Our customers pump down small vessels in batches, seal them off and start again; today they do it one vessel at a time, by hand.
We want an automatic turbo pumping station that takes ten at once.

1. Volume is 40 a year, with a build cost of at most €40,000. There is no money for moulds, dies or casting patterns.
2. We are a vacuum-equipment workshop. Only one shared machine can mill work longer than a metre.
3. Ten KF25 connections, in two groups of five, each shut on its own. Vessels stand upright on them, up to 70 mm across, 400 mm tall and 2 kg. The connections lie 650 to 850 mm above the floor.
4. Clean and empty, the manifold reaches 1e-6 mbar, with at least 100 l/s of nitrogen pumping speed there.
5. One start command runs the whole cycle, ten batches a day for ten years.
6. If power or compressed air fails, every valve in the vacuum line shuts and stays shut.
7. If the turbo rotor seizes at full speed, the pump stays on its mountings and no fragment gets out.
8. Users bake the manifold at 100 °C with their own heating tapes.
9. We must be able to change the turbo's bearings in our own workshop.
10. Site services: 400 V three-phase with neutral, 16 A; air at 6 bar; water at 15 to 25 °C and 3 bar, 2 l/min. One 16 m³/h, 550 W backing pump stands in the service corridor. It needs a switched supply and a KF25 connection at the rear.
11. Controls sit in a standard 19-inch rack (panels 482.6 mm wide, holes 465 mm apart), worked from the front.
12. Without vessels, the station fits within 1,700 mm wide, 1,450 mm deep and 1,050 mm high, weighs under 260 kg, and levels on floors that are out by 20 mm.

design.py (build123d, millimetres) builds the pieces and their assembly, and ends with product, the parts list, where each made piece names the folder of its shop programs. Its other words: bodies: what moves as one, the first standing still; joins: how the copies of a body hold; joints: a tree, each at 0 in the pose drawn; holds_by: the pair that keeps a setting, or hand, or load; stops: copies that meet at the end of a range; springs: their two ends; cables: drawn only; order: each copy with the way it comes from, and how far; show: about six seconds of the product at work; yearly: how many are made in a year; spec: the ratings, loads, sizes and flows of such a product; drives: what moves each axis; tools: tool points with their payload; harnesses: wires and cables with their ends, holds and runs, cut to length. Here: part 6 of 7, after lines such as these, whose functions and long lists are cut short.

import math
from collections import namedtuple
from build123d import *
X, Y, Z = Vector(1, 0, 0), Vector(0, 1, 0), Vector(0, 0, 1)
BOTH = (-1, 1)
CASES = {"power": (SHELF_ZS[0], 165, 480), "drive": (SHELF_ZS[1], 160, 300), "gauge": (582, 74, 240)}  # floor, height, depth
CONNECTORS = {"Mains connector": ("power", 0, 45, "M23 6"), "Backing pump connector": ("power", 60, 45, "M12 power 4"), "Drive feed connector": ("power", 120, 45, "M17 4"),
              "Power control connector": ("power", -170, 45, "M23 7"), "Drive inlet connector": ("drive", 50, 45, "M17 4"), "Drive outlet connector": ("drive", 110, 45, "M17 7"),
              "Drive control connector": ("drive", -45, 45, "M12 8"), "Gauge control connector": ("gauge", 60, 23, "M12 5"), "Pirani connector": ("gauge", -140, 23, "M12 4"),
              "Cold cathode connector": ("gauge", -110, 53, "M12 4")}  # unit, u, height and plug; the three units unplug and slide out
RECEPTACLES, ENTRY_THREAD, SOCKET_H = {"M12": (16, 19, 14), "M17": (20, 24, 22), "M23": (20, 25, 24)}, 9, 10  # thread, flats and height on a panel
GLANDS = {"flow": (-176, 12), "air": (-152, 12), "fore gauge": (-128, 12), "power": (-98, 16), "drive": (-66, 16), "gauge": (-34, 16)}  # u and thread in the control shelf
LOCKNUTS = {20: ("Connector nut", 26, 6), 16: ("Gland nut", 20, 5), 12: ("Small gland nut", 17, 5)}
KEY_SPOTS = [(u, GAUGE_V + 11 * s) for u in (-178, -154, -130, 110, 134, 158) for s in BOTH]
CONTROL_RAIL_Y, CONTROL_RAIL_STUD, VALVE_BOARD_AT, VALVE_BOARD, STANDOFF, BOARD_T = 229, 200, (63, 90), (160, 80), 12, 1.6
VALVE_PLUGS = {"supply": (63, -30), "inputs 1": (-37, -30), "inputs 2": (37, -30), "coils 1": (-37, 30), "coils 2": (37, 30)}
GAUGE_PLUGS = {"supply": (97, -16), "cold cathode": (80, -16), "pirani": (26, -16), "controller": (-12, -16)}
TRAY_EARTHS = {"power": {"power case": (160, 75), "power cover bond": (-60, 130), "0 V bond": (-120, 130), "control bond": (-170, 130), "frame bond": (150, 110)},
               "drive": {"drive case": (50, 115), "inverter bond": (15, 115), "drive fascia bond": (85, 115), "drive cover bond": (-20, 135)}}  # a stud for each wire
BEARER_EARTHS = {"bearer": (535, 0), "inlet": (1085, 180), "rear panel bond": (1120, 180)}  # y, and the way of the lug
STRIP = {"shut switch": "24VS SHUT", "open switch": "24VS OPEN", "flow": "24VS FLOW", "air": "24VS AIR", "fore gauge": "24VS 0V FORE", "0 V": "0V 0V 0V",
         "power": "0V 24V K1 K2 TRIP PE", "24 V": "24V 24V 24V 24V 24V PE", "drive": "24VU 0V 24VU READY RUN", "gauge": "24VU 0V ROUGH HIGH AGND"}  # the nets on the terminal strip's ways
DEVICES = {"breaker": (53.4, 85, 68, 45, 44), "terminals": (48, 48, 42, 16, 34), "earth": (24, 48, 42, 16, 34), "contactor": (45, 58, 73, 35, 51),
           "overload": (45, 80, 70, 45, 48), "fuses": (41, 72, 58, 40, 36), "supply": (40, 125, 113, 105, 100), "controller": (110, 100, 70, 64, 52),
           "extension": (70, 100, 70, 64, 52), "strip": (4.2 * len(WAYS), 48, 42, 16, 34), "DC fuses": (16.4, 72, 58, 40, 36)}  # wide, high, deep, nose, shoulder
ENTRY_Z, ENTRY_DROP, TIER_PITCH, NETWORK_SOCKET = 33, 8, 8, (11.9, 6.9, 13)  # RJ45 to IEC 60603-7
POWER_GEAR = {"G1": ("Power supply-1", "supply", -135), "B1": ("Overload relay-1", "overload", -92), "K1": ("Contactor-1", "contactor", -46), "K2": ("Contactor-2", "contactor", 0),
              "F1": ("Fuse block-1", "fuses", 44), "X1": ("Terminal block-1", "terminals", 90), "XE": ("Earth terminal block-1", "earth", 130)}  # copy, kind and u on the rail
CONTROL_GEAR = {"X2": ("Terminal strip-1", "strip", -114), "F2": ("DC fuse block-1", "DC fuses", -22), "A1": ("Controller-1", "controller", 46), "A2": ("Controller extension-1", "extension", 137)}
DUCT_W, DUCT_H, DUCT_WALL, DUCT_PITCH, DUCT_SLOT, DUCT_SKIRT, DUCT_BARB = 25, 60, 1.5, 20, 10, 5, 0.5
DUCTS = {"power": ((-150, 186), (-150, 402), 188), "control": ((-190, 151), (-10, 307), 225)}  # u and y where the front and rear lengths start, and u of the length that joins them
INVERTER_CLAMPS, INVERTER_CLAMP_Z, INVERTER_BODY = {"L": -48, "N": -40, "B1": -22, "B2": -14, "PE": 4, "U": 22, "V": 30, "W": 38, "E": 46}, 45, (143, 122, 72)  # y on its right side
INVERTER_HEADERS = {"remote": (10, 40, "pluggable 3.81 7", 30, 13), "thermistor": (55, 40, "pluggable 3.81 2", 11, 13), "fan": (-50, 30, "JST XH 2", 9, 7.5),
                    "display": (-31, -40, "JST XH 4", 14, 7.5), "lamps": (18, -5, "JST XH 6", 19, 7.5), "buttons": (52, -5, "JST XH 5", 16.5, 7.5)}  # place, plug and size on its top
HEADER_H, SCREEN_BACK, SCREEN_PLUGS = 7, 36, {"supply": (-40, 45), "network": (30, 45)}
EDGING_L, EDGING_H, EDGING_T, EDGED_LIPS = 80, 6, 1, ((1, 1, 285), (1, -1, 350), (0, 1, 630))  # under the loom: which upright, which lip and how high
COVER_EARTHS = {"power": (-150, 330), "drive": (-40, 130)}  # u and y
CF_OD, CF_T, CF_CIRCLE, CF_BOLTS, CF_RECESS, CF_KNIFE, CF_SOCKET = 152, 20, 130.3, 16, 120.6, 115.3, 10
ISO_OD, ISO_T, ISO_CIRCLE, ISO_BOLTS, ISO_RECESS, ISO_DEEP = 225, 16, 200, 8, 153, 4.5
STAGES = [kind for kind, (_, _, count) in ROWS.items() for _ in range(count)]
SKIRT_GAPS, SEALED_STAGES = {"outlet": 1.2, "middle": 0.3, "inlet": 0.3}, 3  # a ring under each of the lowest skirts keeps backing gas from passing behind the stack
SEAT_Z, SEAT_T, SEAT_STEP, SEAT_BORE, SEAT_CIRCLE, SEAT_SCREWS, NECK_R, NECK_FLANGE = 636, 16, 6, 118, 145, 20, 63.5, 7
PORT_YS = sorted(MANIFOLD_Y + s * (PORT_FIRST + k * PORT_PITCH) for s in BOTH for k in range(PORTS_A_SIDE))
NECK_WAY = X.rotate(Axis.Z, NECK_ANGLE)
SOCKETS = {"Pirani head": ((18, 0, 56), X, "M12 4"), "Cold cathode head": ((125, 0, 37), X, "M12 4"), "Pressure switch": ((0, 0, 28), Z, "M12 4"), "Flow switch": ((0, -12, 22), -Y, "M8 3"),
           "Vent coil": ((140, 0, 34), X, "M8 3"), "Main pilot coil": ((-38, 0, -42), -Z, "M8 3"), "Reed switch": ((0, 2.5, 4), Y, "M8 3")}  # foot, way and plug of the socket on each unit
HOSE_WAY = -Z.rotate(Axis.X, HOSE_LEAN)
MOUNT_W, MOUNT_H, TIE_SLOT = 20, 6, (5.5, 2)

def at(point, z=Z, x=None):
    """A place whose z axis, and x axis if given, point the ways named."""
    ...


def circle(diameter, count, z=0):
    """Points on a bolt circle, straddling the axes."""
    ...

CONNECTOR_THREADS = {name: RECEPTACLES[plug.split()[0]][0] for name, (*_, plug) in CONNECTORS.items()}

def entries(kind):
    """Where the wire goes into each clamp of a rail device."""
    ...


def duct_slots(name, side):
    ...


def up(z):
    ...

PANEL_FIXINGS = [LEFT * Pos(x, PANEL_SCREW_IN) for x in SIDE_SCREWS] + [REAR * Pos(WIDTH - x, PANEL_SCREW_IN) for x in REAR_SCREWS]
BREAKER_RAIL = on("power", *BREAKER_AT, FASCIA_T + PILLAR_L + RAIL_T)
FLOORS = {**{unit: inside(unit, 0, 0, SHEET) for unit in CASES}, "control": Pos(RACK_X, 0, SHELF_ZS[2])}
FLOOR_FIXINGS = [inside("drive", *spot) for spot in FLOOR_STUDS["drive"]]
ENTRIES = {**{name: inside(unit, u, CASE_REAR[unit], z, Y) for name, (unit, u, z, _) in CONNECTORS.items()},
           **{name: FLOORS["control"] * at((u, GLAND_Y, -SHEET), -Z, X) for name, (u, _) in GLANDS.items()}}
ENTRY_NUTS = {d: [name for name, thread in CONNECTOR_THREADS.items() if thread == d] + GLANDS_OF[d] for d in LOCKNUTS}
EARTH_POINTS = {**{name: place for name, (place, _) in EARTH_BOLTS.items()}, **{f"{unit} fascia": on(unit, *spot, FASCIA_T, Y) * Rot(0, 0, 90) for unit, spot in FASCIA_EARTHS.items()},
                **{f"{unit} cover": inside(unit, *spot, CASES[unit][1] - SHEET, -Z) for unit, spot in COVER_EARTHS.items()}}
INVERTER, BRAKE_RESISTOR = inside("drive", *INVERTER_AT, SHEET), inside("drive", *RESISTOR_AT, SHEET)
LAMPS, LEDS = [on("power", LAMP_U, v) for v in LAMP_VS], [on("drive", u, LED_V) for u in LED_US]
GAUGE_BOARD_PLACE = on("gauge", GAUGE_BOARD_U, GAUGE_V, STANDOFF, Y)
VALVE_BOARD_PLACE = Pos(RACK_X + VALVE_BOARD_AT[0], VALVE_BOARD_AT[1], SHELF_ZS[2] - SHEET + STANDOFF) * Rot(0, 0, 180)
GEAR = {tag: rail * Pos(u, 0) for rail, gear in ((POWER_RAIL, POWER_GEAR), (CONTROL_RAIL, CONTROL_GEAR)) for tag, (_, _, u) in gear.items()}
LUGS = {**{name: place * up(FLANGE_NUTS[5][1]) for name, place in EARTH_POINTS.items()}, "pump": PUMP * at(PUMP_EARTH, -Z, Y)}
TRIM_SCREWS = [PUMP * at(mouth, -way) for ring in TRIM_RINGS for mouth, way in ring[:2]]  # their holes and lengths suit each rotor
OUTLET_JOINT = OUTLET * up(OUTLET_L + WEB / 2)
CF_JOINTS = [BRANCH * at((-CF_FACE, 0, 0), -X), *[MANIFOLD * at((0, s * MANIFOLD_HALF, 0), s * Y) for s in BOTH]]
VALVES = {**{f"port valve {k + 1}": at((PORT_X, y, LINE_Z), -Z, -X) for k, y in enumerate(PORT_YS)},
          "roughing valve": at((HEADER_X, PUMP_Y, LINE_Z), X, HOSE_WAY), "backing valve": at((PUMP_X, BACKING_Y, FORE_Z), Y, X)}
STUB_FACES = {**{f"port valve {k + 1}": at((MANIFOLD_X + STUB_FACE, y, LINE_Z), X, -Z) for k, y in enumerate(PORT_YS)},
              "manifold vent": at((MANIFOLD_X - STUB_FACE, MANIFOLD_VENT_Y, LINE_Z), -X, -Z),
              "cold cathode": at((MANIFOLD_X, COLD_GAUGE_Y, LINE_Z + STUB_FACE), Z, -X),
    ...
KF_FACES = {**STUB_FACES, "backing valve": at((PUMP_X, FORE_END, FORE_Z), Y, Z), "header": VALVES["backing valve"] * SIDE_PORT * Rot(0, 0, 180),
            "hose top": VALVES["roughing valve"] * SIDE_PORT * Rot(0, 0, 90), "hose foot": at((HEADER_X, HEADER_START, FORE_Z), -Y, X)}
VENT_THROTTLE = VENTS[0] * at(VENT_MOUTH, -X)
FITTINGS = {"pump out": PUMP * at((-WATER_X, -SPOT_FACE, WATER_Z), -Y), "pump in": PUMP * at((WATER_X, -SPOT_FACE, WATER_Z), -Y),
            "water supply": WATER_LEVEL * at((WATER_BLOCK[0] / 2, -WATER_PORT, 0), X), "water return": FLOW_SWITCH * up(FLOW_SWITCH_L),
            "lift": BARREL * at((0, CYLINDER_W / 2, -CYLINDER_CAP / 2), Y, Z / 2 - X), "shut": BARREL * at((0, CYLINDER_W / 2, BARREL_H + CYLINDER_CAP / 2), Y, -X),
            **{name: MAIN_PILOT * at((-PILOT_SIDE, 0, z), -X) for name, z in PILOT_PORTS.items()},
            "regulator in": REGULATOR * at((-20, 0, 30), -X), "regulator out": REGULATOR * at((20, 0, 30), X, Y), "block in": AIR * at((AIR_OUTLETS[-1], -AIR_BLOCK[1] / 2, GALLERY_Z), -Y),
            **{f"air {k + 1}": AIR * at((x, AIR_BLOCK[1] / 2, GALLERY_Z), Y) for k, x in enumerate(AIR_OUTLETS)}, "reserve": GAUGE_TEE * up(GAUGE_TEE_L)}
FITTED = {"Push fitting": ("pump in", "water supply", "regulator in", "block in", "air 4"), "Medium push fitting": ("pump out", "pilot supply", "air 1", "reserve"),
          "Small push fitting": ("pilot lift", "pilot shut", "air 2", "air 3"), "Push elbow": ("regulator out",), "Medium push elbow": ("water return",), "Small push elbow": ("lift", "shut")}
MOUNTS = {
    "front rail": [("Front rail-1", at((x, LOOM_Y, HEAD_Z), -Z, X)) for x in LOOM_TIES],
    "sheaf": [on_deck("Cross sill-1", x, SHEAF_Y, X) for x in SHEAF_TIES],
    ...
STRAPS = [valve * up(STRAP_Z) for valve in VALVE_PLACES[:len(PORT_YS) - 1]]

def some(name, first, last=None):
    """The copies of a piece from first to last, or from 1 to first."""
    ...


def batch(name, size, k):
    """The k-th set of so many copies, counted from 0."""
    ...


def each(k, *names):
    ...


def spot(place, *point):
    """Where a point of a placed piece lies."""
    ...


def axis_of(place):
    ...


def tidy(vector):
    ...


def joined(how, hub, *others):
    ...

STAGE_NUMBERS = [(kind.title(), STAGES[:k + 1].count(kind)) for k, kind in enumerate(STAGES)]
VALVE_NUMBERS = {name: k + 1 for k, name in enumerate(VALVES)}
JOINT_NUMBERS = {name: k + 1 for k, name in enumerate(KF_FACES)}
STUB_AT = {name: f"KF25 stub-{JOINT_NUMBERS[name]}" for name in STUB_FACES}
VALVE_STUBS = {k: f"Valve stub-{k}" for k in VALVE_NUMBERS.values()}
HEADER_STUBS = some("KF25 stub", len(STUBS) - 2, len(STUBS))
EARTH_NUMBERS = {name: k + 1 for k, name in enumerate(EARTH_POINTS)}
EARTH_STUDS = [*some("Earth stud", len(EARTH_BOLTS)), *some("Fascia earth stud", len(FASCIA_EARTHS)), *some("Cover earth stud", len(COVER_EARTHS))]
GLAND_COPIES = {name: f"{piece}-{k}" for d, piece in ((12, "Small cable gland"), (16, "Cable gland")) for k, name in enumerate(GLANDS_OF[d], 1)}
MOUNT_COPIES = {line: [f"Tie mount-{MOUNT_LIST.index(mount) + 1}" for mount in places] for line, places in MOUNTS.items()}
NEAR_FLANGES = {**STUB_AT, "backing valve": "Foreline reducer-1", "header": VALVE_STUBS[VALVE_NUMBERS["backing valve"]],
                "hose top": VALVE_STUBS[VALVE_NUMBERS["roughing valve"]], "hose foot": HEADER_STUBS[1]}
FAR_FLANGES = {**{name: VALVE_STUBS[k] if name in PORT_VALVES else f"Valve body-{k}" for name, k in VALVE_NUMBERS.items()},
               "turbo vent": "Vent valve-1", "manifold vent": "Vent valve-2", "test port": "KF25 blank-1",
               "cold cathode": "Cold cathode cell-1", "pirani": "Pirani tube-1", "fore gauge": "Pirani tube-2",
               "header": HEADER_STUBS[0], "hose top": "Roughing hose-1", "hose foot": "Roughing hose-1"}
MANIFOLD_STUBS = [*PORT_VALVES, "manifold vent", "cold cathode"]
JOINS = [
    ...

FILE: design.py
    *joined("press", "Power tray-1", *some("Rail stud", 2), *some("Duct stud", 4)), *joined("press", "Drive tray-1", *some("Floor stud", len(FLOOR_FIXINGS))),
    *joined("press", "Control shelf-1", *some("Rail stud", 3, 4), *some("Duct stud", 5, 8), *some("Shelf standoff", 6)),
    *joined("press", "Gauge fascia-1", *some("Panel standoff", 5), *some("Ear stud", 2)),
    *joined("clamp", "Long DIN rail-1", "Earth terminal block-1", "Terminal block-1", *some("Contactor", 2), "Overload relay-1", "Fuse block-1", "Power supply-1"),
    *joined("clamp", "Shelf DIN rail-1", "Controller-1", "Controller extension-1", "Terminal strip-1", "DC fuse block-1"), *joined("clamp", "Short DIN rail-1", "Breaker-1"),
    *joined("solder", "Gauge board-1", *some("Readout", 2), *some("Gauge key", len(KEY_SPOTS))),
    *joined("snap", "Gauge fascia-1", "Gauge switch-1"), *joined("snap", "Drive fascia-1", "Drive switch-1", "Speed display-1"), *joined("glue", "Drive fascia-1", "Keypad-1"),
    *joined("clamp", "Touch screen-1", *some("Screen clip", 4)),
    *joined("glue", "Touch screen-1", "Touch screen glass-1"), *joined("glue", "Speed display-1", "Speed display glass-1"),
    # Turbo pump: rotor and motor stator are shrunk with heat
    *joined("press", "Pump shaft-1", "Motor rotor-1", *some("Bearing inner ring", 2), "Pump rotor-1"),
    *joined("press", "Motor housing-1", "Motor stator-1"), *joined("glue", "Pump casing-1", "Rating plate-1"), *joined("glue", "Casing foot-1", "Service label-1"),
    *joined("glue", "Pump base-1", "Water label-1"), *joined("glue", "Manifold tube-1", *some("Port label", len(PORT_YS))),
    # TIG on what holds vacuum, micro-plasma on the bellows
    *joined("weld", "Pump casing-1", "Casing foot-1", "Casing head-1", STUB_AT["turbo vent"]),
    *joined("weld", "Valve shell-1", "Valve seat-1", "Top flange-1", "Valve neck-1", STUB_AT["roughing valve"], STUB_AT["test port"]),
    *joined("weld", "Main bonnet-1", "Main bellows-1"), *joined("press", "Stem guide-1", "Guide bush-1"),
    *joined("clamp", "Cylinder barrel-1", *some("Reed switch", 2)),
    *joined("weld", "Manifold tube-1", "Manifold branch-1", *some("CF flange", 2, 3), *some("Hanger boss", 2), *[STUB_AT[name] for name in MANIFOLD_STUBS]),
    *joined("weld", "Manifold branch-1", "CF flange-1"), *joined("weld", "Short duct-1", "Valve neck-1", "CF flange-4", STUB_AT["pirani"]),
    *[[VALVE_STUBS[k], f"Valve body-{k}", "weld"] for k in VALVE_STUBS], *[[f"Valve bellows-{k}", f"Valve bonnet-{k}", "weld"] for k in VALVE_STUBS],
    *[[f"Stem bush-{k}", f"Valve cylinder-{k}", "press"] for k in VALVE_STUBS],
    *joined("weld", "Foreline tube-1", "KF40 stub-1", "Foreline reducer-1", STUB_AT["fore gauge"]), *joined("weld", "Header branch-1", HEADER_STUBS[0]),
    *joined("weld", "Header tube-1", "Header branch-1", *HEADER_STUBS[1:]),
    # Both halves of a clamp grip, and one is named
    *[join for name, k in JOINT_NUMBERS.items() for join in joined("clamp", f"KF25 clamp-{2 * k}", NEAR_FLANGES[name], FAR_FLANGES[name])],
    *joined("clamp", "KF40 clamp-2", "Pump outlet-1", "KF40 stub-1"),
    *[[cap, port, "snap"] for cap, port in zip(some("Dust cap", len(PORT_YS) + 1), [*some("Valve body", len(PORT_YS)), HEADER_STUBS[2]])],
]

# Order of assembly

def put(names, way=None, travel=30):
    step = {"put": [names] if isinstance(names, str) else list(names)}
    return step if way is None else {**step, "from": tidy(way), "travel": travel}


def singly(names, way, travel):
    return [put(name, way, travel) for name in names]


def led(name, *moves):
    return {"put": [name], "path": [tidy(move) for move in moves]}


def group(name, *steps):
    return {"group": name, "steps": list(steps)}


def fitted(name, way, travel, *steps):
    """A group that is built aside and then put in."""
    return [group(name, *steps), put(f"@{name}", way, travel)]


def fittings(*names):
    return [put(f"{piece}-{ports.index(name) + 1}", axis_of(FITTINGS[name]), 10) for name in names for piece, ports in FITTED.items() if name in ports]


def kf_ring(name):
    return singly(each(JOINT_NUMBERS[name], "KF25 centring ring", "KF25 seal"), axis_of(KF_FACES[name]), 10)


def clamp_steps(size, k, joint, *onward):
    """Where a neighbour stands close, the second half comes by the moves named."""
    across, second = joint.y_axis.direction, f"{size} clamp-{2 * k}"
    return [put(f"{size} clamp-{2 * k - 1}", across, 25), led(second, -18 * across, *onward) if onward else put(second, -across, 25), put(f"{size} clamp bolt-{k}", joint.x_axis.direction, 15)]


def kf_clamp(name, *onward):
    return clamp_steps("KF25", JOINT_NUMBERS[name], KF_FACES[name], *onward)


def clamped_on(name, what):
    return [*kf_ring(name), put(what, axis_of(KF_FACES[name]), 8), *kf_clamp(name)]


def bolted(k):
    way = axis_of(CF_JOINTS[k])
    bolts = [led(bolt, 50 * way, (spot(CF_JOINTS[k], *p) - CF_JOINTS[k].position) / 2) for bolt, p in zip(batch("Flange bolt", CF_BOLTS, k), circle(CF_CIRCLE, CF_BOLTS))]
    return [*singly(batch("Flange washer", CF_BOLTS, k), way, 10), *bolts, *singly(batch("Flange nut", CF_BOLTS, k), -way, 10)]


def lead_ins(unit):
    names = [name for name, (owner, *_) in CONNECTORS.items() if owner == unit] or GLANDS
    way, parts = (Y, each(1, *names)) if unit in CASES else (-Z, GLAND_COPIES.values())
    return [put(parts, way), put([f"{LOCKNUTS[d][0]}-{k}" for d, held in ENTRY_NUTS.items() for k, name in enumerate(held, 1) if name in names], -way, 12)]


def mounts(*lines):
    return [put(MOUNT_COPIES[line][k], axis_of(place), 8) for line in lines for k, (_, place) in enumerate(MOUNTS[line])]


def tray_nuts(unit):
    return [put(batch("Tray nut", 2, 2 * list(CASES).index(unit) + i), -s * X, 10) for i, s in enumerate(BOTH)]


def closed(unit, *after_wiring):
    """A unit is wired once its fascia is fast. The cover is held just above its place while its earth wire goes on."""
    k = list(CASES).index(unit)
    hood = [put(f"{unit.title()} cover-1"), *[put(nut, -s * X, 10) for nut, s in zip(batch("Cover nut", 2, k), BOTH)], *(earthed(f"{unit} cover") + earth_nuts(f"{unit} cover") if unit in COVER_EARTHS else [])]
    return [*[led(nut, 70 * Y, 200 * Z) for nut in batch("Fascia nut", 3, k)], *after_wiring, *fitted(f"{unit} hood", Z, 170, *hood),
            *[put([*batch("Cover screw", 2, 2 * k + i), f"Ear screw-{2 * k + i + 1}"], s * X, 20) for i, s in enumerate(BOTH)]]


def shelf_bolts(k):
    bolts = [step for i, s in enumerate(BOTH)
             for step in (*singly(batch("Shelf bolt", 2, 2 * k + i), s * X, 30), *[led(nut, -30 * s * X, -24 * Z, -320 * Y) for nut in batch("Shelf nut", 2, 2 * k + i)])]
    return [*singly(batch("Shelf shim", 4, k), -Z, 25), *bolts]


def earthed(name):
    k, way = EARTH_NUMBERS[name], axis_of(EARTH_POINTS[name])
    first = led(EARTH_STUDS[k - 1], -22 * way, 40 * (X if name in BEARER_EARTHS else Y)) if name in ("frame", *BEARER_EARTHS) else put(EARTH_STUDS[k - 1], -way, 22)
    return [first, put(f"Earth stud nut-{k}", way, 20)]


def earth_nuts(*names):
    """They go on once the wires' rings lie on their studs."""
    return [put(f"Earth nut-{EARTH_NUMBERS[name]}", axis_of(EARTH_POINTS[name]), 15) for name in names]


def all_earthed(names):
    return [step for name in names for step in earthed(name)]


def panel_screws(inward, *numbers):
    shims = [put(f"Panel shim-{k}", PANEL_FIXINGS[k - 1].y_axis.direction, 35) for k in numbers]
    return shims + [led(f"{screw}-{k}", out, 100 * inward) for screw, out in (("Sill screw", 17 * Z), ("Sill nut", -17 * Z), ("Panel screw", -21 * Z)) for k in numbers]


def stage(n):
    kind, k = STAGE_NUMBERS[n - 1]
    rings = [f"Stage seal-{n}"] * (n <= SEALED_STAGES) + ["Top spacer-1" if n == len(STAGES) else f"{kind} spacer-{k}"]
    return [put(f"{kind} stator half-{2 * k - 1}", Y, 100), put(f"{kind} stator half-{2 * k}", -Y, 100), *singly(rings, Z, 140)]


def angle_valve(name):
    k, way, side = VALVE_NUMBERS[name], axis_of(VALVES[name]), VALVES[name].x_axis.direction
    cylinder = fitted(f"{name} cylinder", way, 40, put(f"Valve cylinder-{k}"), *singly(each(k, "Stem seal", "Stem bush"), way, 55))
    insert = fitted(f"{name} insert", way, 50, put(f"Valve bonnet-{k}"), put(f"Valve bellows-{k}", -way), put(f"Poppet-{k}", -way, 80), *cylinder,
                    *singly(each(k, "Piston washer", "Piston bore seal"), way, 45), *fitted(f"{name} piston", way, 45, put(f"Valve piston-{k}"), put(f"Piston seal-{k}", way, 10)),
                    put(f"Piston nut-{k}", way, 35), put(f"Valve spring-{k}", way, 35), put(f"Valve cap-{k}", way), put(f"Poppet seal-{k}", -way, 10), put(f"Valve bonnet seal-{k}", -way, 50))
    return [group(name, put(f"Valve body-{k}"), put(VALVE_STUBS[k], side), *insert, put(batch("Valve screw", 4, k - 1), way, 70),
                  put(each(k, "Pilot valve", "Pilot coil"), -side, 10), put(f"Pilot elbow-{k}", -side, 10)), *clamped_on(name, f"@{name}")]


# Each valve's insert is built with its poppet or disc held in soft jaws, so that no torque passes the bellows; piston nuts take 1.5 N m
# Thread locker goes on the main stem and rod, valve caps and screws, pump legs and their bolts, and, in a vacuum grade, on the retainer and the screws inside the pump
# The pump rotor is warmed to 120 C and drops on its taper to within 0.1 of home; the nut, on its whole thread, draws it the rest, so that no force passes the bearings
ORDER = [
    # Frame
    put("Front sill-1"), put(some("Foot boss", 2), Y, 40), put(some("Side sill", 2), Y, 50), put(some("Bearer", 2), Z, 70), put(some("Leg boss", 4), X, 40),
    put("Cross sill-1", Z, 70), put("Rack sill-1", Z),
    put("Rear sill-1", Y, 50), put(some("Foot boss", 3, 4), -Y, 40), put([*some("Post", 5), "Rear post-1", *some("Upright", 4)], Z), put(some("Panel strip", 5), -Y, 40), put(some("Panel strip", 6, 7), -X, 40),
    put("Front rail-1", Z), put("Rear rail-1", Z), put(some("Side rail", 2), Z, 50), put(["Top angle-1", "Hanger bar-1"], Z, 50),
    put(some("Rack strip", 2), -Y), *singly(some("Rivet nut", 8), -Z, 15), put(some("Rivet nut", 9, 10), -Y, 15), put(some("Small rivet nut", 2), -Z, 15),
    *[step for k in range(1, 5) for step in fitted(f"foot {k}", -Z, 55, put(each(k, "Foot stud", "Foot base")), put(f"Foot nut-{k}", Z, 60))],
    *earthed("frame"), *all_earthed(BEARER_EARTHS), put(some("Tie saddle", 2), -Z), put(some("Saddle screw", 2), -Z), put("High tie saddle-1", Z), put("Saddle screw-3", Z, 45), led("Saddle nut-1", -15 * Z, 40 * Y),
    *mounts("front rail", "sheaf", "flow", "under rack", "bearer", "backing pilot", "manifold vent", "mains", "backing pump", "reserve"),
    # Turbo pump
    *fitted("turbo pump", Z, 760,
            put("Pump base-1"),
            *fitted("spindle", Z, 150,
                    put("Motor housing-1"), put("Motor stator-1", Z, 100), *singly(some("Damping ring", 2)[::-1], -Z, 15),
                    *fitted("motor shaft", Z, 140, put("Pump shaft-1"), put("Motor rotor-1", -Z, 100)), put(each(1, "Bearing inner ring", "Bearing outer ring"), -Z), put("Shaft nut-1", -Z),
                    *fitted("tower", Z, 150, put("Bearing tower-1"), *singly(some("Damping ring", 3, 4), Z, 20)), put(some("Tower screw", 4), Z),
                    put(each(2, "Bearing inner ring", "Bearing outer ring"), Z, 80), put("Bearing retainer-1", Z, 70), put("Hub sleeve-1", Z, 70)),
            put(some("Housing screw", 4), Z, 135),
            *fitted("pump bottom", -Z, 25, put("Bottom cap-1"), put("Bottom cap seal-1", Z), put("Preload washer-1", Z)), put(some("Bottom cap screw", 4), -Z), put(some("Pump leg", 4), -Z),
            *fitted("lead-through", -X, 30, put("Motor connector-1"), put("Motor connector seal-1", X, 20)), put(some("Motor connector screw", 4), -X, 45),
            *fitted("backing port", Y, 30, put("Pump outlet-1"), put("Outlet seal-1", -Y, 10)), put(some("Outlet screw", 4), Y, 20),
            put("Purge cap-1", -Y), put("Water plug-1", X), *fittings("pump out", "pump in"),
            put("Pump rotor-1", Z, 120), put("Rotor washer-1", Z, 55), put("Rotor nut-1", Z, 55),
            # The whole rotor is now spun in its own preloaded bearings, under a vacuum hood, and trimmed in both planes to 1 g mm each (G2.5); likewise after a change of bearings
            *[put(screw, axis_of(place), 45) for screw, place in zip(some("Balancing screw", len(TRIM_SCREWS)), TRIM_SCREWS)],
            *[step for n in range(1, len(STAGES) + 1) for step in stage(n)],
            put("Casing seal-1", Z, 145), put("Stack ring-1", Z, 10),
            *fitted("casing", Z, 145, put("Pump casing-1"), put(STUB_AT["turbo vent"], X), put("Casing foot-1", -Z), put("Casing head-1", Z)),
            *singly(some("Casing screw", 8), Z, 28), put(each(1, "Rating plate", "Service label", "Water label"), -Y)),
    put(some("Leg washer", 4), -Z, 10), put(some("Leg bolt", 4), -Z, 82), put("Pump earth screw-1", -Z, 90), *earth_nuts("bearer"),
    put("Splinter screen-1", Z), *singly(each(1, "Inlet centring ring", "Inlet seal"), Z, 30),
    # Main valve
    *fitted("main valve", Z, 340,
            put("Valve shell-1"), put("Valve neck-1", NECK_WAY), put(STUB_AT["roughing valve"], X), put(STUB_AT["test port"], -X), put("Valve seat-1", -Z), put("Top flange-1", Z),
            *fitted("duct", X, 30, put("Short duct-1"), put(STUB_AT["pirani"], Z), put("CF flange-4", X)),
            *fitted("adapter", -Z, 30, put("Inlet adapter-1"), put("Adapter seal-1", Z, 10)), *singly(some("Seat screw", SEAT_SCREWS), -Z, 16), put("Main bonnet seal-1", Z, 10),
            *fitted("main insert", Z, 135, put("Main bonnet-1"), put("Main bellows-1", -Z, 50),
                    *fitted("disc and stem", -Z, 95, put("Main disc-1"), put("Main stem-1", Z)), put("Main disc seal-1", -Z, 10),
                    *fitted("guide", Z, 80, put("Stem guide-1"), put("Guide bush-1", -Z)),
                    put([*each(1, "Cylinder front cap", "Cylinder barrel", "Cylinder rear cap", "Cylinder rod"), *some("Slot nut", 2)], Z, 75), put(some("Cylinder screw", 4), Z, 150)),
            put(some("Bonnet screw", 8), Z, 180), put(some("Reed switch", 2), Y, 10), put(each(1, "Main pilot", "Main pilot coil"), -Y), put(some("Main pilot screw", 2), -Y, 35), put(some("Silencer", 2), X, 10),
            *fittings("lift", "shut", "pilot lift", "pilot shut", "pilot supply")),
    *singly(some("Inlet washer", ISO_BOLTS), Z, 10), *singly(some("Inlet bolt", ISO_BOLTS), Z, 37),
    # Manifold: its flange is bolted first, and the hangers then take its weight where it lies
    put("CF gasket-1", X, 10),
    *fitted("manifold", X, 30,
            put("Manifold tube-1"), *[put(STUB_AT[name], axis_of(STUB_FACES[name])) for name in MANIFOLD_STUBS], put(some("Hanger boss", 2), Z), put("Manifold branch-1", -X, 60),
            put("CF flange-1", -X), put("CF flange-2", -Y), put("CF flange-3", Y), put(some("Port label", len(PORT_YS)), Z),
            put("CF gasket-2", -Y, 10), put("CF blank-1", -Y), *bolted(1), put("CF gasket-3", Y, 10), put("CF blank-2", Y), *bolted(2)),
    *bolted(0), put(some("Hanger lock nut", 2), X), put(some("Hanger stud", 2), Z, 125), put(some("Hanger washer", 2), Z), put(some("Hanger nut", 2), Z),
    # Gauges, valves and backing line
    *clamped_on("pirani", each(1, "Pirani tube", "Pirani head")), *clamped_on("cold cathode", each(1, "Cold cathode cell", "Cold cathode head")),
    *clamped_on("test port", "KF25 blank-1"), *clamped_on("turbo vent", each(1, "Vent valve", "Vent coil")), *clamped_on("manifold vent", each(2, "Vent valve", "Vent coil")),
    *singly(each(1, "KF40 centring ring", "KF40 seal"), Y, 10),
    *fitted("foreline", Y, 10, put("Foreline tube-1"), put("KF40 stub-1", -Y), put("Foreline reducer-1", Y), put(STUB_AT["fore gauge"], Z)), *clamp_steps("KF40", 1, OUTLET_JOINT),
    *clamped_on("fore gauge", each(2, "Pirani tube", "Pirani head")), put("Vent throttle-1", axis_of(VENT_THROTTLE), 10),
    *[step for name in VALVES for step in angle_valve(name)],
    group("header", put("Header tube-1"), put("Header branch-1", -X), put(HEADER_STUBS[0], -X), put(HEADER_STUBS[1], -Y), put(HEADER_STUBS[2], Y)),
    *kf_ring("header"), led("@header", 100 * X, 550 * Y), *kf_clamp("header"),
    put("Header stay-1", Z, 70), put(some("Stay washer", 2), -Y, 10), put(some("Stay screw", 2), -Y, 25), put("U-bolt-1", X, 50), put(some("U-bolt nut", 2), -X, 15),
    *kf_ring("hose top"), *kf_ring("hose foot"), put("Roughing hose-1", HOSE_WAY.cross(X), 10), *kf_clamp("hose top", 80 * HOSE_WAY, 200 * Y), *kf_clamp("hose foot"),
    # Water
    *fitted("water set", Z, 30, put("Water block-1"), put(each(1, "Water cock", "Cock handle"), -X), put("Hose barb-1", -X), put("Flow switch-1", Y), *fittings("water supply", "water return")),
    *[led(screw, -18 * Z, 40 * X, -50 * Z) for screw in some("Water block screw", 2)],
    # Rack
    put("Long shelf-1", Y, 270), *shelf_bolts(0), put("Long shelf-2", Y, 270), *shelf_bolts(1), put(some("Grommet", 2), Z, 10), *mounts("long shelf"),
    *[led(mount, 35 * X, -320 * Y) for mount in MOUNT_COPIES["upright"]], put(some("Edging", len(EDGED_LIPS)), X, 15),
    *fitted("control shelf", Y, 270,
            put("Control shelf-1"), put([*some("Rail stud", 3, 4), *some("Duct stud", 5, 8), *some("Shelf standoff", 6)], -Z, 15), *lead_ins("control"),
            *fitted("control gear", Z, 30, put("Shelf DIN rail-1"), put("Controller-1", X, 230), put("Controller extension-1", X, 120), put("DC fuse block-1", -X, 210), put("Terminal strip-1", -X, 180)),
            put(some("Rail nut", 3, 4), Z), put("Valve board-1", Z), put(some("Board screw", 6, 11), Z), *mounts("shelf"), put("Control wiring duct-1", Z, 80), put(some("Duct nut", 5, 8), Z, 65)), *shelf_bolts(2),
    *fitted("power unit", -Y, 550,
            put("Power tray-1"), put([*some("Rail stud", 2), *some("Duct stud", 4)], -Z, 10), *tray_nuts("power"), *lead_ins("power"), *all_earthed(TRAY_EARTHS["power"]),
            *fitted("switchgear", Z, 30, put("Long DIN rail-1"), put("Contactor-2", X, 200), put("Fuse block-1", X, 160), put("Terminal block-1", X, 120), put("Earth terminal block-1", X, 70),
                    put("Contactor-1", -X, 160), put("Overload relay-1", -X, 120), put("Power supply-1", -X, 70)), put(some("Rail nut", 2), Z),
            put("Power wiring duct-1", Z, 170), put(some("Duct nut", 4), Z, 65), *mounts("breaker", "phase lamps", "supply"),
            *fitted("power front", -Y, 80, put("Power fascia-1"), put(batch("Fascia stud", 3, 0), -Y, 10), put(some("Wire handle", 2), -Y), put(batch("Case ear", 2, 0), Y), put(some("Handle screw", 4), Y),
                    *fitted("breaker", Y, 30, put("Short DIN rail-1"), put(each(1, "Breaker", "Breaker toggle"), X, 80), put(some("Breaker pillar", 2), -Y, 80),
                            put(some("Breaker screw", 3, 4), Y, 12)), put(some("Breaker screw", 2), -Y, 12),
                    put(some("Phase lamp", 3), -Y, 45), put(some("Lamp nut", 3), Y, 45), *earthed("power fascia")),
            *closed("power", *earth_nuts(*TRAY_EARTHS["power"], "power fascia"), put("Power duct cover-1", Z, 110))), put(some("Rack screw", 4), -Y), *earth_nuts("frame"),
    *fitted("drive unit", -Y, 400,
            put("Drive tray-1"), put(some("Floor stud", len(FLOOR_FIXINGS)), -Z, 10), *tray_nuts("drive"), *lead_ins("drive"), *all_earthed(TRAY_EARTHS["drive"]),
            put("Fan-1", -Y), put(some("Fan screw", 4), Y), put("Inverter-1", Z), put("Brake resistor-1", Z), put(some("Floor nut", len(FLOOR_FIXINGS)), Z), *mounts("drive mains", "drive panel"),
            *fitted("drive front", -Y, 55, put("Drive fascia-1"), put(batch("Fascia stud", 3, 1), -Y, 10), put(some("Bow handle", 2), -Y), put(batch("Case ear", 2, 1), Y), put(some("Handle screw", 5, 8), Y),
                    put(each(1, "Speed display", "Speed display glass"), -Y), put(each(1, "Drive switch", "Drive rocker"), -Y), put(["Keypad-1", *some("Status lamp", 3)], -Y),
                    put(["Button bezel-1", "Start button-1"], -Y), put(["Button bezel-2", "Stop button-1"], -Y), put([*some("Contact block", 2), *some("Status lamp nut", 3)], Y), *earthed("drive fascia")),
            *closed("drive", *earth_nuts(*TRAY_EARTHS["drive"], "drive fascia"))), put(some("Rack screw", 5, 8), -Y),
    *fitted("gauge unit", -Y, 340,
            put("Gauge tray-1"), *tray_nuts("gauge"), *lead_ins("gauge"), *mounts("gauge unit"),
            *fitted("gauge front", -Y, 30, put("Gauge fascia-1"), put([*batch("Fascia stud", 3, 2), *some("Panel standoff", 5), *some("Ear stud", 2)], -Y, 15),
                    put(batch("Case ear", 2, 2), Y), put(some("Ear nut", 2), Y), put(each(1, "Gauge switch", "Gauge rocker"), -Y),
                    *fitted("gauge board", Y, 20, put("Gauge board-1"), put([*some("Readout", 2), *some("Gauge key", len(KEY_SPOTS))], -Y)), put(some("Board screw", 5), Y)),
            *closed("gauge")), put(some("Rack screw", 9, 12), -Y),
    *fitted("operator panel", -Y, 60, put("Operator fascia-1"), put(each(1, "Touch screen", "Touch screen glass"), -Y, 40), put(some("Screen clip", 2), Z, 10), put(some("Screen clip", 3, 4), -Z, 10),
            put(each(1, "Emergency stop collar", "Emergency stop head"), -Y), put("Contact block-3", Y)), put(some("Rack screw", 13, 16), -Y),
    # Rear panels and air
    *fitted("service panel", Y, 80,
            put("Wide rear panel-1"), put(each(1, "Air regulator", "Air block", "Air reservoir"), -Y), put(some("Air screw", 6), Y), put("Pressure switch-1", -X, 10),
            put("Gauge tee-1", Z, 10), put(each(1, "Dump valve", "Dump lever"), Z, 10), put("Check valve-1", Z, 10), put("Reserve gauge-1", -Y, 10), *fittings(*list(FITTINGS)[-8:]),
            put(each(1, "Power connector", "Backing pump socket", "Air inlet"), Y, 35), put(some("Inlet nut", 3), -Y, 35), *earthed("rear panel"), *earth_nuts("rear panel")),
    put("Narrow rear panel-1", Y, 65), *panel_screws(-Y, 3, 4, 5, 6),
    # The frame is wired and piped while its left side is open
    *mounts("gauges", "air", "switches", "reservoir feed", "air main", "roughing air"), put(some("Tie strap", len(STRAPS)), -Z),
    *earth_nuts("inlet", "rear panel bond"), put("Motor plug-1", -X, 15), put("Control duct cover-1", Z, 70),
    put([*some("Air tee", 5), *each(1, "Air main end", "Double air tee", "Reducing air tee")], X),
    # Left panel and caps
    put("Left panel-1", -X), *panel_screws(X + 2 * Y, 1, 2), put(some("Dust cap", len(PORT_YS)), Z, 12), put(f"Dust cap-{len(PORT_YS) + 1}", Y, 12),
]


# Working figures
#   Pump: about 650 l/s, 150 l/s at the manifold: duct, open valve and adapter pass one molecule in five
#   Compression over 1e9 for nitrogen, 1e4 for helium, 1e3 for hydrogen; with the stage seals, 1e-6 l/s of backing gas gets behind the stack to the venting hole
#   At full speed: 120 MPa at the blades' roots, 250 MPa at the bell's rim, which takes 0.2 of its gap of 1; both ends of the hub keep 0.02 of their 0.03 of grip, and 0.01 at 70 C
#   Rotor: 3.2 kg and 0.0073 kg m2, 52 kJ. A crash in 10 ms gives 2.8 kN m: 3 kN of shear on each casing screw, and 6 kN on top of each leg,
#   which pries with 225 N m at each end: 140 MPa in its stud, 240 MPa in its bolt
#   Motor: 90 W of loss while it runs up, through 0.5 K/W to water of 25 C, so the winding reaches 70 C and the water gains 1 K
#   Drive unit: 40 W into 20 m3/h of air, in at the side slots and out through the fan, 6 K.   Power unit: 30 W through 0.35 m2 of free sheet, 16 K
#   Braking: 100 W into Brake resistor-1 bring the rotor to half speed in 6.5 minutes, while the drive unit's air gains 21 K at most
#   Main valve: 1 bar on either side of the disc gives 1.25 kN. If the air fails, Air reservoir-1 shuts it and keeps 4.6 bar, which hold it with 1.6 kN
#   Small valves: springs of 120 N and 25 N on the bellows hold 45 N of atmosphere; they open from 2.8 bar
#   Hanger bar: 540 N of manifold, valves and work bend it to 60 MPa beside the studs' holes and 2.3 mm, which the hanger nuts take up
# Supplies and circuits
#   400 V, three phases, neutral and earth, 16 A: Power connector-1, Terminal block-1, Breaker-1, Fuse block-1
#   Fuses: three of 4 A for backing pump and phase lamps, 10 A for the inverter, 4 A for the 24 V supply
#   Mains cores are 2.5 mm2 as far as the fuses and 1.5 mm2 behind them (lamps 0.75), and each earth wire has a stud of its own. The inlet earths the frame directly, and the frame the pump and the panel with the inlet;
#   the power and drive units earth their trays, covers and fascias, and 0 V
#   Backing pump, 550 W, standing apart: Contactor-1, Overload relay-1, Backing pump socket-1
#   Turbo motor, 110 V, 600 Hz, 4 A: Contactor-2 (230 V), Drive switch-1, Inverter-1, Motor connector-1, Motor stator-1
#   It runs while the controller holds the run line; when that drops, the inverter brakes it, and Contactor-2 stays closed until it stands
#   The controller reads speed, faults and the drive's own buttons over RS485. With its mains off, the inverter lives on 24 V and takes the speed from the motor's own voltage
#   24 V, 5 A, from Power supply-1 through Terminal strip-1, on 0.75 mm2: controller, touch screen, emergency stop, valve board (3 A on the board)
#   DC fuse block-1 guards the thin cables: 24VS, 0.5 A, for switches and foreline gauge; 24VU, 1.6 A, for the gauge unit, the inverter's control and its fan
#   The emergency stop breaks the 24 V of both contactor coils and of the valve board, so every valve shuts; the controller reads it and waits for a new start
#   Valve board outputs, through the loom: twelve pilots, main pilot, two vent coils
#   The ten port pilots share a red 24 V wire, and each has a black return to its own channel
#   Controller inputs: emergency stop, two reed switches, flow switch, pressure switch, overload tripped, inverter ready, three gauges at 0 to 10 V
#   The turbo starts under 0.2 mbar in the foreline; over 0.5 mbar, or if the overload relay trips, main and backing valves shut and it stops
#   The turbo is vented last, after the manifold and only on a valid reading under 18000 rpm, at 7 mbar/s through Vent throttle-1
#   Air, 6 bar: Air inlet-1, regulator, air block, pilots; the main pilot is fed through Check valve-1, Dump valve-1 and Air reservoir-1, and shuts its valve when the pressure switch drops
#   Before work on the main valve, a quarter turn of Dump lever-1 shuts off the supply and empties reservoir and cylinder, as Reserve gauge-1 shows
#   Water with an inhibitor for aluminium, 1.5 l/min: cock, pump base, flow switch, barb

# Wiring: ends, holds and runs

Station = namedtuple("Station", "spec start way")  # an end or a hold, where its free length starts, and which way
STANDS = {"ferrule": 5, "ring": 11, "spade": 12, "M8": 30, "M12": 40, "M12 power": 46, "M17": 52, "M23": 64, "RJ45": 22, "pluggable 3.81": 10, "pluggable 5.08": 10, "JST XH": 3}  # out of their sockets
ANGLED = {"M8": (18, 5.5), "M12": (24, 7.5)}  # an angled plug's cable: above the socket's mouth, and aside
BOARD_PLUG_H = BOARD_T + HEADER_H + STANDS["pluggable 3.81"]


def end(copy, by, place, **more):
    """A plug or terminal that comes out along the place's z axis; its pins count along x."""
    spec = {"on": copy, "by": by, "at": tidy(place.position), "out": tidy(axis_of(place)), "row": tidy(place.x_axis.direction), **more}
    return Station(spec, spot(place, 0, 0, 0 if "drawn" in more else STANDS.get(by.rsplit(" ", 1)[0], 0)), axis_of(place))


def angled(plug, way):
    high, aside = ANGLED[plug.spec["by"].split()[0]]
    return Station({**plug.spec, "exit": tidy(way), "row": tidy(way.cross(plug.way))}, Vector(plug.spec["at"]) + plug.way * high + way * aside, way)


def terminals(copy, by, place, pins, way, middle=None, **more):
    """Single wires to named points of a placed piece."""
    middle = middle or sum(map(Vector, pins.values()), Vector()) / len(pins)
    return end(copy, by, place * at(middle, way, Y if way.X else X), pins={pin: tidy(spot(place, *p)) for pin, p in pins.items()}, **more)


def clamps(tag, *names, middle=None):
    copy, kind, _ = (POWER_GEAR | CONTROL_GEAR)[tag]
    pins = {name: entries(kind)[name] for name in names}
    return terminals(copy, "ferrule", GEAR[tag], pins, math.copysign(1, pins[names[0]].Y) * Y, middle)


def ring(name, **more):
    stud = EARTH_STUDS[EARTH_NUMBERS[name] - 1] if name in EARTH_NUMBERS else "Pump earth screw-1"
    return end(stud, "ring M5", LUGS[name] * at((0, 0, 0), X, Z), **more)


def outer(name, **more):
    """The plug in a panel connector."""
    plug = CONNECTORS[name][3]
    return end(f"{name}-1", plug, ENTRIES[name] * up(RECEPTACLES[plug.split()[0]][2]), **more)


def inner(name, cores):
    """The cups behind a panel connector; each joint gets a shrink sleeve."""
    cups = circle(CONNECTOR_THREADS[name] - 9, len(cores), -ENTRY_THREAD)
    return terminals(f"{name}-1", "solder", ENTRIES[name], {pin: cup for (_, pin, *_), cup in zip(cores, cups)}, -Z)


def plugged(piece, k, place, **more):
    foot, way, plug = SOCKETS[piece]
    return end(f"{piece}-{k}", plug, place * at(foot, way) * up(SOCKET_H), **more)


def board_plug(board, ref, name):
    place, plugs = {"Valve": (VALVE_BOARD_PLACE, VALVE_PLUGS), "Gauge": (GAUGE_BOARD_PLACE, GAUGE_PLUGS)}[board]
    return Station({"board": f"{board} board-1", "ref": ref, "keyed": "coding pins"}, spot(place, *plugs[name], BOARD_PLUG_H), axis_of(place))


def hold(point, along, **more):
    return Station({"at": tidy(Vector(point)), "along": tidy(along.normalized()), **more}, Vector(point), along.normalized())


def tie_on(copy, place, high, d):
    return hold(spot(place, 0, 0, high + d / 2), place.x_axis.direction, tie=copy)


def ties(line, *ds):
    """A tie on each mount of a line, round a bundle so thick; they are named by the line and a number from 1."""
    return {f"{line} {k + 1}": tie_on(MOUNT_COPIES[line][k], MOUNTS[line][k][1], MOUNT_H, d) for k, d in enumerate(ds) if d}


def run(*via, **more):
    return {"via": via, **more}


def dressed(*via, **more):
    return run(*via, dressed=True, **more)


def fair_length(points, first, last):
    """The length of a fair curve through points, which starts and ends along the ways given."""
    chords = [b - a for a, b in zip(points, points[1:])]
    ways = [first, *[(a / a.dot(a) + b / b.dot(b)).normalized() for a, b in zip(chords, chords[1:])], last]
    handles = [[way * chord.length / (1.5 + 1.5 * way.dot(chord.normalized())) for way in pair] for chord, *pair in zip(chords, ways, ways[1:])]
    return round(sum(Edge.make_bezier((0, 0, 0), a, chord - b, chord).length for chord, (a, b) in zip(chords, handles)), 1)


def harness(name, after, ends, holds, runs, wires=(), cables=()):
    """Each free length is that of a fair curve through its points; a dressed one follows from its bends."""
    stations = ends | holds

    def leaving(key, toward):
        _, start, way = stations[key]
        return -way if "along" in stations[key].spec and way.dot(toward - start) < 0 else way

    def measured(via, dressed=False, **_):
        named = [k for k, step in enumerate(via) if isinstance(step, str)]
        listed = [via[0]]
        for i, j in zip(named, named[1:]):
            points = [stations[via[i]].start, *map(Vector, via[i + 1:j]), stations[via[j]].start]
            length = 0 if dressed else fair_length(points, leaving(via[i], points[1]), -leaving(via[j], points[-2]))
            listed += [length, *map(tidy, points[1:-1]), via[j]]
        return listed

    return {"name": name, "after": after, "ends": {key: s.spec for key, s in ends.items()}, "holds": {key: s.spec for key, s in holds.items()},
            "runs": [{**r, "via": measured(**r)} for r in runs], "wires": [list(w) for w in wires], "cables": list(cables)}


def cable(kind, d, start, stop, cores=(), **more):
    return {"kind": kind, "d": d, "from": start, "to": stop, **({"cores": [list(c) for c in cores]} if cores else {}), **more}


def ducted(unit, name, after, ends, holds, runs, taps, wires):
    """Wires between the rail's devices go through the duct, each by the slot nearest its clamp.
    A tap leads an end or hold to a slot: its side (-1 is the front), its u, and the bends on the way."""
    gear, duct = POWER_GEAR | CONTROL_GEAR, f"{unit.title()} wiring duct-1"
    groups = {}

    def lane(side, u, out=0, z=ENTRY_Z):
        return spot(FLOORS[unit], u, DUCTS[unit][side > 0][1] - side * out, z)

    def grouped(terminal):
        tag, pin = terminal.split(".")
        if tag not in gear:
            return terminal
        _, kind, u = gear[tag]
        mouth = entries(kind)[pin]
        side = 1 if mouth.Y > 0 else -1
        slot = min((s for s in duct_slots(unit, side) if abs(s - u) < DEVICES[kind][0] / 2), key=lambda s: abs(s - u - mouth.X), default=round(u + mouth.X))
        groups.setdefault((tag, side, slot), []).append(pin)
        return f"{tag}:{groups[tag, side, slot][0]}.{pin}"

    wires = [(net, grouped(a), grouped(b), *rest) for net, a, b, *rest in wires]
    ends, holds, runs, taps = dict(ends), dict(holds), list(runs), dict(taps)
    for (tag, side, slot), pins in groups.items():
        _, kind, u = gear[tag]
        mouth, key = entries(kind)[pins[0]], f"{tag}:{pins[0]}"
        ends[key] = clamps(tag, *pins, middle=(slot - u, mouth.Y, mouth.Z))
        taps[key] = (side, slot, *[lane(side, slot, DUCT_W - 2, z) for z in (mouth.Z, ENTRY_Z) if mouth.Z != ENTRY_Z])
    slots = sorted({tap[:2] for tap in taps.values()}, key=lambda slot: (slot[0], -slot[0] * slot[1]))
    trunk = []
    for side, u in slots:
        branches = [[key, *bends, lane(side, u)] for key, (s, slot, *bends) in taps.items() if (s, slot) == (side, u)]
        if len(branches) > 1 or (side, u) not in (slots[0], slots[-1]):
            fork = f"{'rear' if side > 0 else 'front'} {u}"
            holds[fork] = hold(lane(side, u + DUCT_PITCH / 2), X)
            runs += [dressed(*branch, fork) for branch in branches]
            branches = [[fork]]
        trunk.append((side, branches[0]))
    for (side, a), (next_side, b) in zip(trunk, trunk[1:]):
        runs.append(dressed(*a, *[lane(s, DUCTS[unit][2]) for s in BOTH if side != next_side], *b[::-1], **({"in": duct} if len(a + b) == 2 else {})))
    return harness(name, after, ends, holds, runs, wires)


PHASES, EARTH = {"L1": "brown", "L2": "black", "L3": "grey"}, "green-yellow"
PLUS, MINUS, SIGNAL, BOND = "0.75 mm2 dark blue", "0.75 mm2 blue-white", "0.5 mm2 dark blue", f"4 mm2 {EARTH}"
BACKING_AMPS, INVERTER_AMPS, SUPPLY_AMPS, MOTOR_AMPS, DC_AMPS, VALVE_AMPS, COIL_AMPS, SENSE_AMPS = 1.5, 4.5, 1.1, 4, 3.5, 1.8, 0.15, 0.01
MAINS = [("L1", "1", "brown", BACKING_AMPS + INVERTER_AMPS), ("L2", "2", "black", BACKING_AMPS + SUPPLY_AMPS), ("L3", "4", "grey", BACKING_AMPS), ("N", "5", "blue", INVERTER_AMPS), ("PE", "PE", EARTH, 0)]
BACKING = [*[(f"{net} pump", str(k), colour, BACKING_AMPS) for k, (net, colour) in enumerate(PHASES.items(), 1)], ("PE", "PE", EARTH, 0)]
DRIVE_FEED = [("L drive", "1", "brown", INVERTER_AMPS), ("N drive", "2", "blue", INVERTER_AMPS), ("PE", "PE", EARTH, 0)]
MOTOR_FEED = [("U", "1", "brown", MOTOR_AMPS), ("V", "2", "black", MOTOR_AMPS), ("W", "3", "grey", MOTOR_AMPS), ("PE", "PE", EARTH, 0), ("PTC1", "4", "white", SENSE_AMPS), ("PTC2", "5", "violet", SENSE_AMPS)]
# Pin, colour and amps of each core, in the order of the cable's ways on the terminal strip; a sensor has 24 V on pin 1, 0 V on 3 and its signal on 4
CONTACT = [("1", "brown", SENSE_AMPS), ("4", "black", SENSE_AMPS)]
GAUGE_HEAD = [("1", "brown", 0.1), ("3", "blue", 0.1), ("4", "black", SENSE_AMPS)]

FIELD = {**dict.fromkeys(("shut switch", "open switch", "flow", "air"), CONTACT), "fore gauge": GAUGE_HEAD,
         "power": [("1", "blue", DC_AMPS), ("2", "brown", DC_AMPS), ("3", "black", COIL_AMPS), ("4", "grey", COIL_AMPS), ("5", "white", SENSE_AMPS), ("6", EARTH, 0)],
         "drive": [("2", "brown", 0.5), ("1", "white", 0.5), ("3", "green", SENSE_AMPS), ("4", "yellow", SENSE_AMPS), ("8", "red", SENSE_AMPS)],
         "gauge": [("1", "brown", 0.3), ("3", "blue", 0.3), ("2", "white", SENSE_AMPS), ("4", "black", SENSE_AMPS), ("5", "grey", SENSE_AMPS)]}
CORES = {name: [(net, *core) for net, core in zip(STRIP[name].split(), cores)] for name, cores in FIELD.items()}
HEADS = {key: [(net, *core) for net, core in zip(nets.split(), GAUGE_HEAD)] for key, nets in (("pirani", "+24V GND SIGNAL1"), ("cathode", "CATHODE GND SIGNAL2"))}
RS485 = [("A", "5", "grey", SENSE_AMPS), ("B", "6", "pink", SENSE_AMPS)]


def pin_to_pin(cores):
    return [(net, pin, pin, colour, amps) for net, pin, colour, amps in cores]


def bond(name, laid_after, a, b, wire, *points, **far):
    return harness(name, laid_after, {a: ring(a), b: ring(b, **far)}, {}, [run(a, *points, b)], [("PE", f"{a}.1", f"{b}.1", wire)])


# Power unit

def power_mains():
    poles = list(enumerate(PHASES.items(), 1))
    ends = {"mains": inner("Mains connector", MAINS), "backing": inner("Backing pump connector", BACKING), "feed": inner("Drive feed connector", DRIVE_FEED), "case": ring("power case"), "fascia": ring("power fascia"),
            **{key: terminals("Breaker-1", "ferrule", BREAKER_RAIL, {pin: entries("breaker")[pin] for pin in pins}, way) for key, pins, way in (("Q1 in", "135", Y), ("Q1 out", "246", -Y))},
            **{f"lamp {k}": terminals(f"Phase lamp-{k}", "ferrule", lamp, {"X1": (-4, 0, -42), "X2": (4, 0, -42)}, -Z) for k, lamp in enumerate(LAMPS, 1)}}
    behind = [spot(lamp, 0, 0, -74) for lamp in LAMPS]
    holds = {**ties("breaker", 7.6, 7.6), **ties("phase lamps", 6.8), **{f"lamps {k}": hold(behind[k - 1] - 12 * Z, Z) for k in (1, 2)}}
    runs = [dressed("Q1 in", (199, 37, 364), (185, 100, 364), (185, 100, 220), "breaker 1"), dressed("Q1 out", (199, 37, 220), (225, 100, 220), "breaker 2"),
            dressed("lamp 3", behind[2], "lamps 2", "lamps 1", (363, 75, 220), "phase lamps 1"), *[dressed(f"lamp {k}", behind[k - 1], f"lamps {k}") for k in (1, 2)]]
    taps = {"mains": (1, 0), "backing": (1, 60), "feed": (1, 120), "case": (1, 160, (445, 476, 244)), "fascia": (-1, 140, (425, 11, 242)),
            "breaker 1": (-1, -100), "breaker 2": (-1, -60), "phase lamps 1": (-1, 80)}
    wires = [*[(net, f"mains.{pin}", clamp, f"2.5 mm2 {colour}", amps) for (net, pin, colour, amps), clamp in zip(MAINS, ("X1.1r", "X1.2r", "X1.3r", "X1.4r", "XE.1r"))],
             *[(net, f"X1.{k}f", f"Q1 in.{2 * k - 1}", f"2.5 mm2 {colour}", MAINS[k - 1][3]) for k, (net, colour) in poles],
             *[(f"{net} on", f"Q1 out.{2 * k}", f"F1.{k}f", f"2.5 mm2 {colour}", MAINS[k - 1][3]) for k, (net, colour) in poles],
             *[(f"{net} fused", f"F1.{k}r", f"K1.{2 * k - 1}", f"1.5 mm2 {colour}", BACKING_AMPS) for k, (net, colour) in poles],
             *[(f"{net} switched", f"K1.{2 * k}", f"B1.{2 * k - 1}", f"1.5 mm2 {colour}", BACKING_AMPS) for k, (net, colour) in poles],
             *[(net, clamp, f"backing.{pin}", f"1.5 mm2 {colour}", amps) for (net, pin, colour, amps), clamp in zip(BACKING, ("B1.2", "B1.4", "B1.6", "XE.2r"))],
             *[(f"{net} fused", f"K1.{2 * k - 1}b", f"lamp {k}.X1", f"0.75 mm2 {colour}", SENSE_AMPS) for k, (net, colour) in poles],
             *[("N", f"lamp {k}.X2", f"X1.{4 + k}f", "0.75 mm2 blue", SENSE_AMPS) for k, _ in poles],
             ("L1 inverter", "F1.4r", "K2.1", "1.5 mm2 brown", INVERTER_AMPS), ("N", "X1.5r", "K2.3", "1.5 mm2 blue", INVERTER_AMPS),
             *[(net, clamp, f"feed.{pin}", f"1.5 mm2 {colour}", amps) for (net, pin, colour, amps), clamp in zip(DRIVE_FEED, ("K2.2", "K2.4", "XE.3r"))],
             ("L2 supply", "F1.5r", "G1.L", "1.5 mm2 black", SUPPLY_AMPS), ("N", "X1.4f", "G1.N", "1.5 mm2 blue", SUPPLY_AMPS), ("PE", "XE.1f", "G1.PE", f"1.5 mm2 {EARTH}"),
             ("PE", "XE.4r", "case.1", f"2.5 mm2 {EARTH}"), ("PE", "XE.4f", "fascia.1", f"2.5 mm2 {EARTH}")]
    return ducted("power", "Power unit mains", "Fascia nut-3", ends, holds, runs, taps, wires)


def power_control():
    """It lies above the mains wires, and keeps out of their duct."""
    ends = {"control": inner("Power control connector", CORES["power"]), "G1": clamps("G1", "P1", "P2", "M1", "M2"), "G1 bond": clamps("G1", "M3"), "B1": clamps("B1", "97", "98", "95", "96"),
            "K1": clamps("K1", "A1", "A2"), "K2": clamps("K2", "A1", "A2", "A2b"), "0 V stud": ring("0 V bond"), "PE stud": ring("control bond")}
    holds = {**ties("supply", 7.4), "at K1": hold((221, 372, 282.5), X), "at B1": hold((179, 372, 282.5), X), "at G1": hold((115, 430, 254), Y), "at PE": hold((115, 460, 254), Y)}
    runs = [dressed("K2", (284, 372, 282.5), "at K1", "at B1", "supply 1", (115, 372, 282.5), (115, 410, 254), "at G1", "at PE", "control"),
            dressed("K1", (233, 372, 282.5), "at K1"), dressed("B1", (191, 372, 282.5), "at B1"), dressed("G1", (146, 385, 310), (115, 416, 310), (115, 416, 254), "at G1"),
            dressed("PE stud", (115, 476, 315), (115, 448, 300), (115, 448, 254), "at PE"), dressed("G1 bond", (165, 476, 310), "0 V stud")]
    wires = [*[(net, far, f"control.{pin}", wire, amps) for (net, pin, _, amps), far, wire in
               zip(CORES["power"], ("G1.M1", "G1.P1", "K1.A1", "K2.A1", "B1.98", "PE stud.1"), (MINUS, *[PLUS] * 4, f"0.75 mm2 {EARTH}"))],
             ("24V", "G1.P2", "B1.97", PLUS, SENSE_AMPS), ("K1 return", "K1.A2", "B1.95", PLUS, COIL_AMPS), ("0V", "B1.96", "K2.A2b", MINUS, COIL_AMPS),
             ("0V", "K2.A2", "G1.M2", MINUS, 2 * COIL_AMPS), ("0V>PE", "G1 bond.M3", "0 V stud.1", f"1.5 mm2 {EARTH}")]
    return harness("Power unit 24 V", "Fascia nut-3", ends, holds, runs, wires)


# Drive unit

def inverter_clamps(*names):
    return terminals("Inverter-1", "ferrule", INVERTER, {name: (INVERTER_BODY[0] / 2, INVERTER_CLAMPS[name], INVERTER_CLAMP_Z) for name in names}, X)


def inverter_plug(name):
    u, y, plug, *_ = INVERTER_HEADERS[name]
    return end("Inverter-1", plug, INVERTER * Pos(u, y, INVERTER_BODY[2] + HEADER_H))
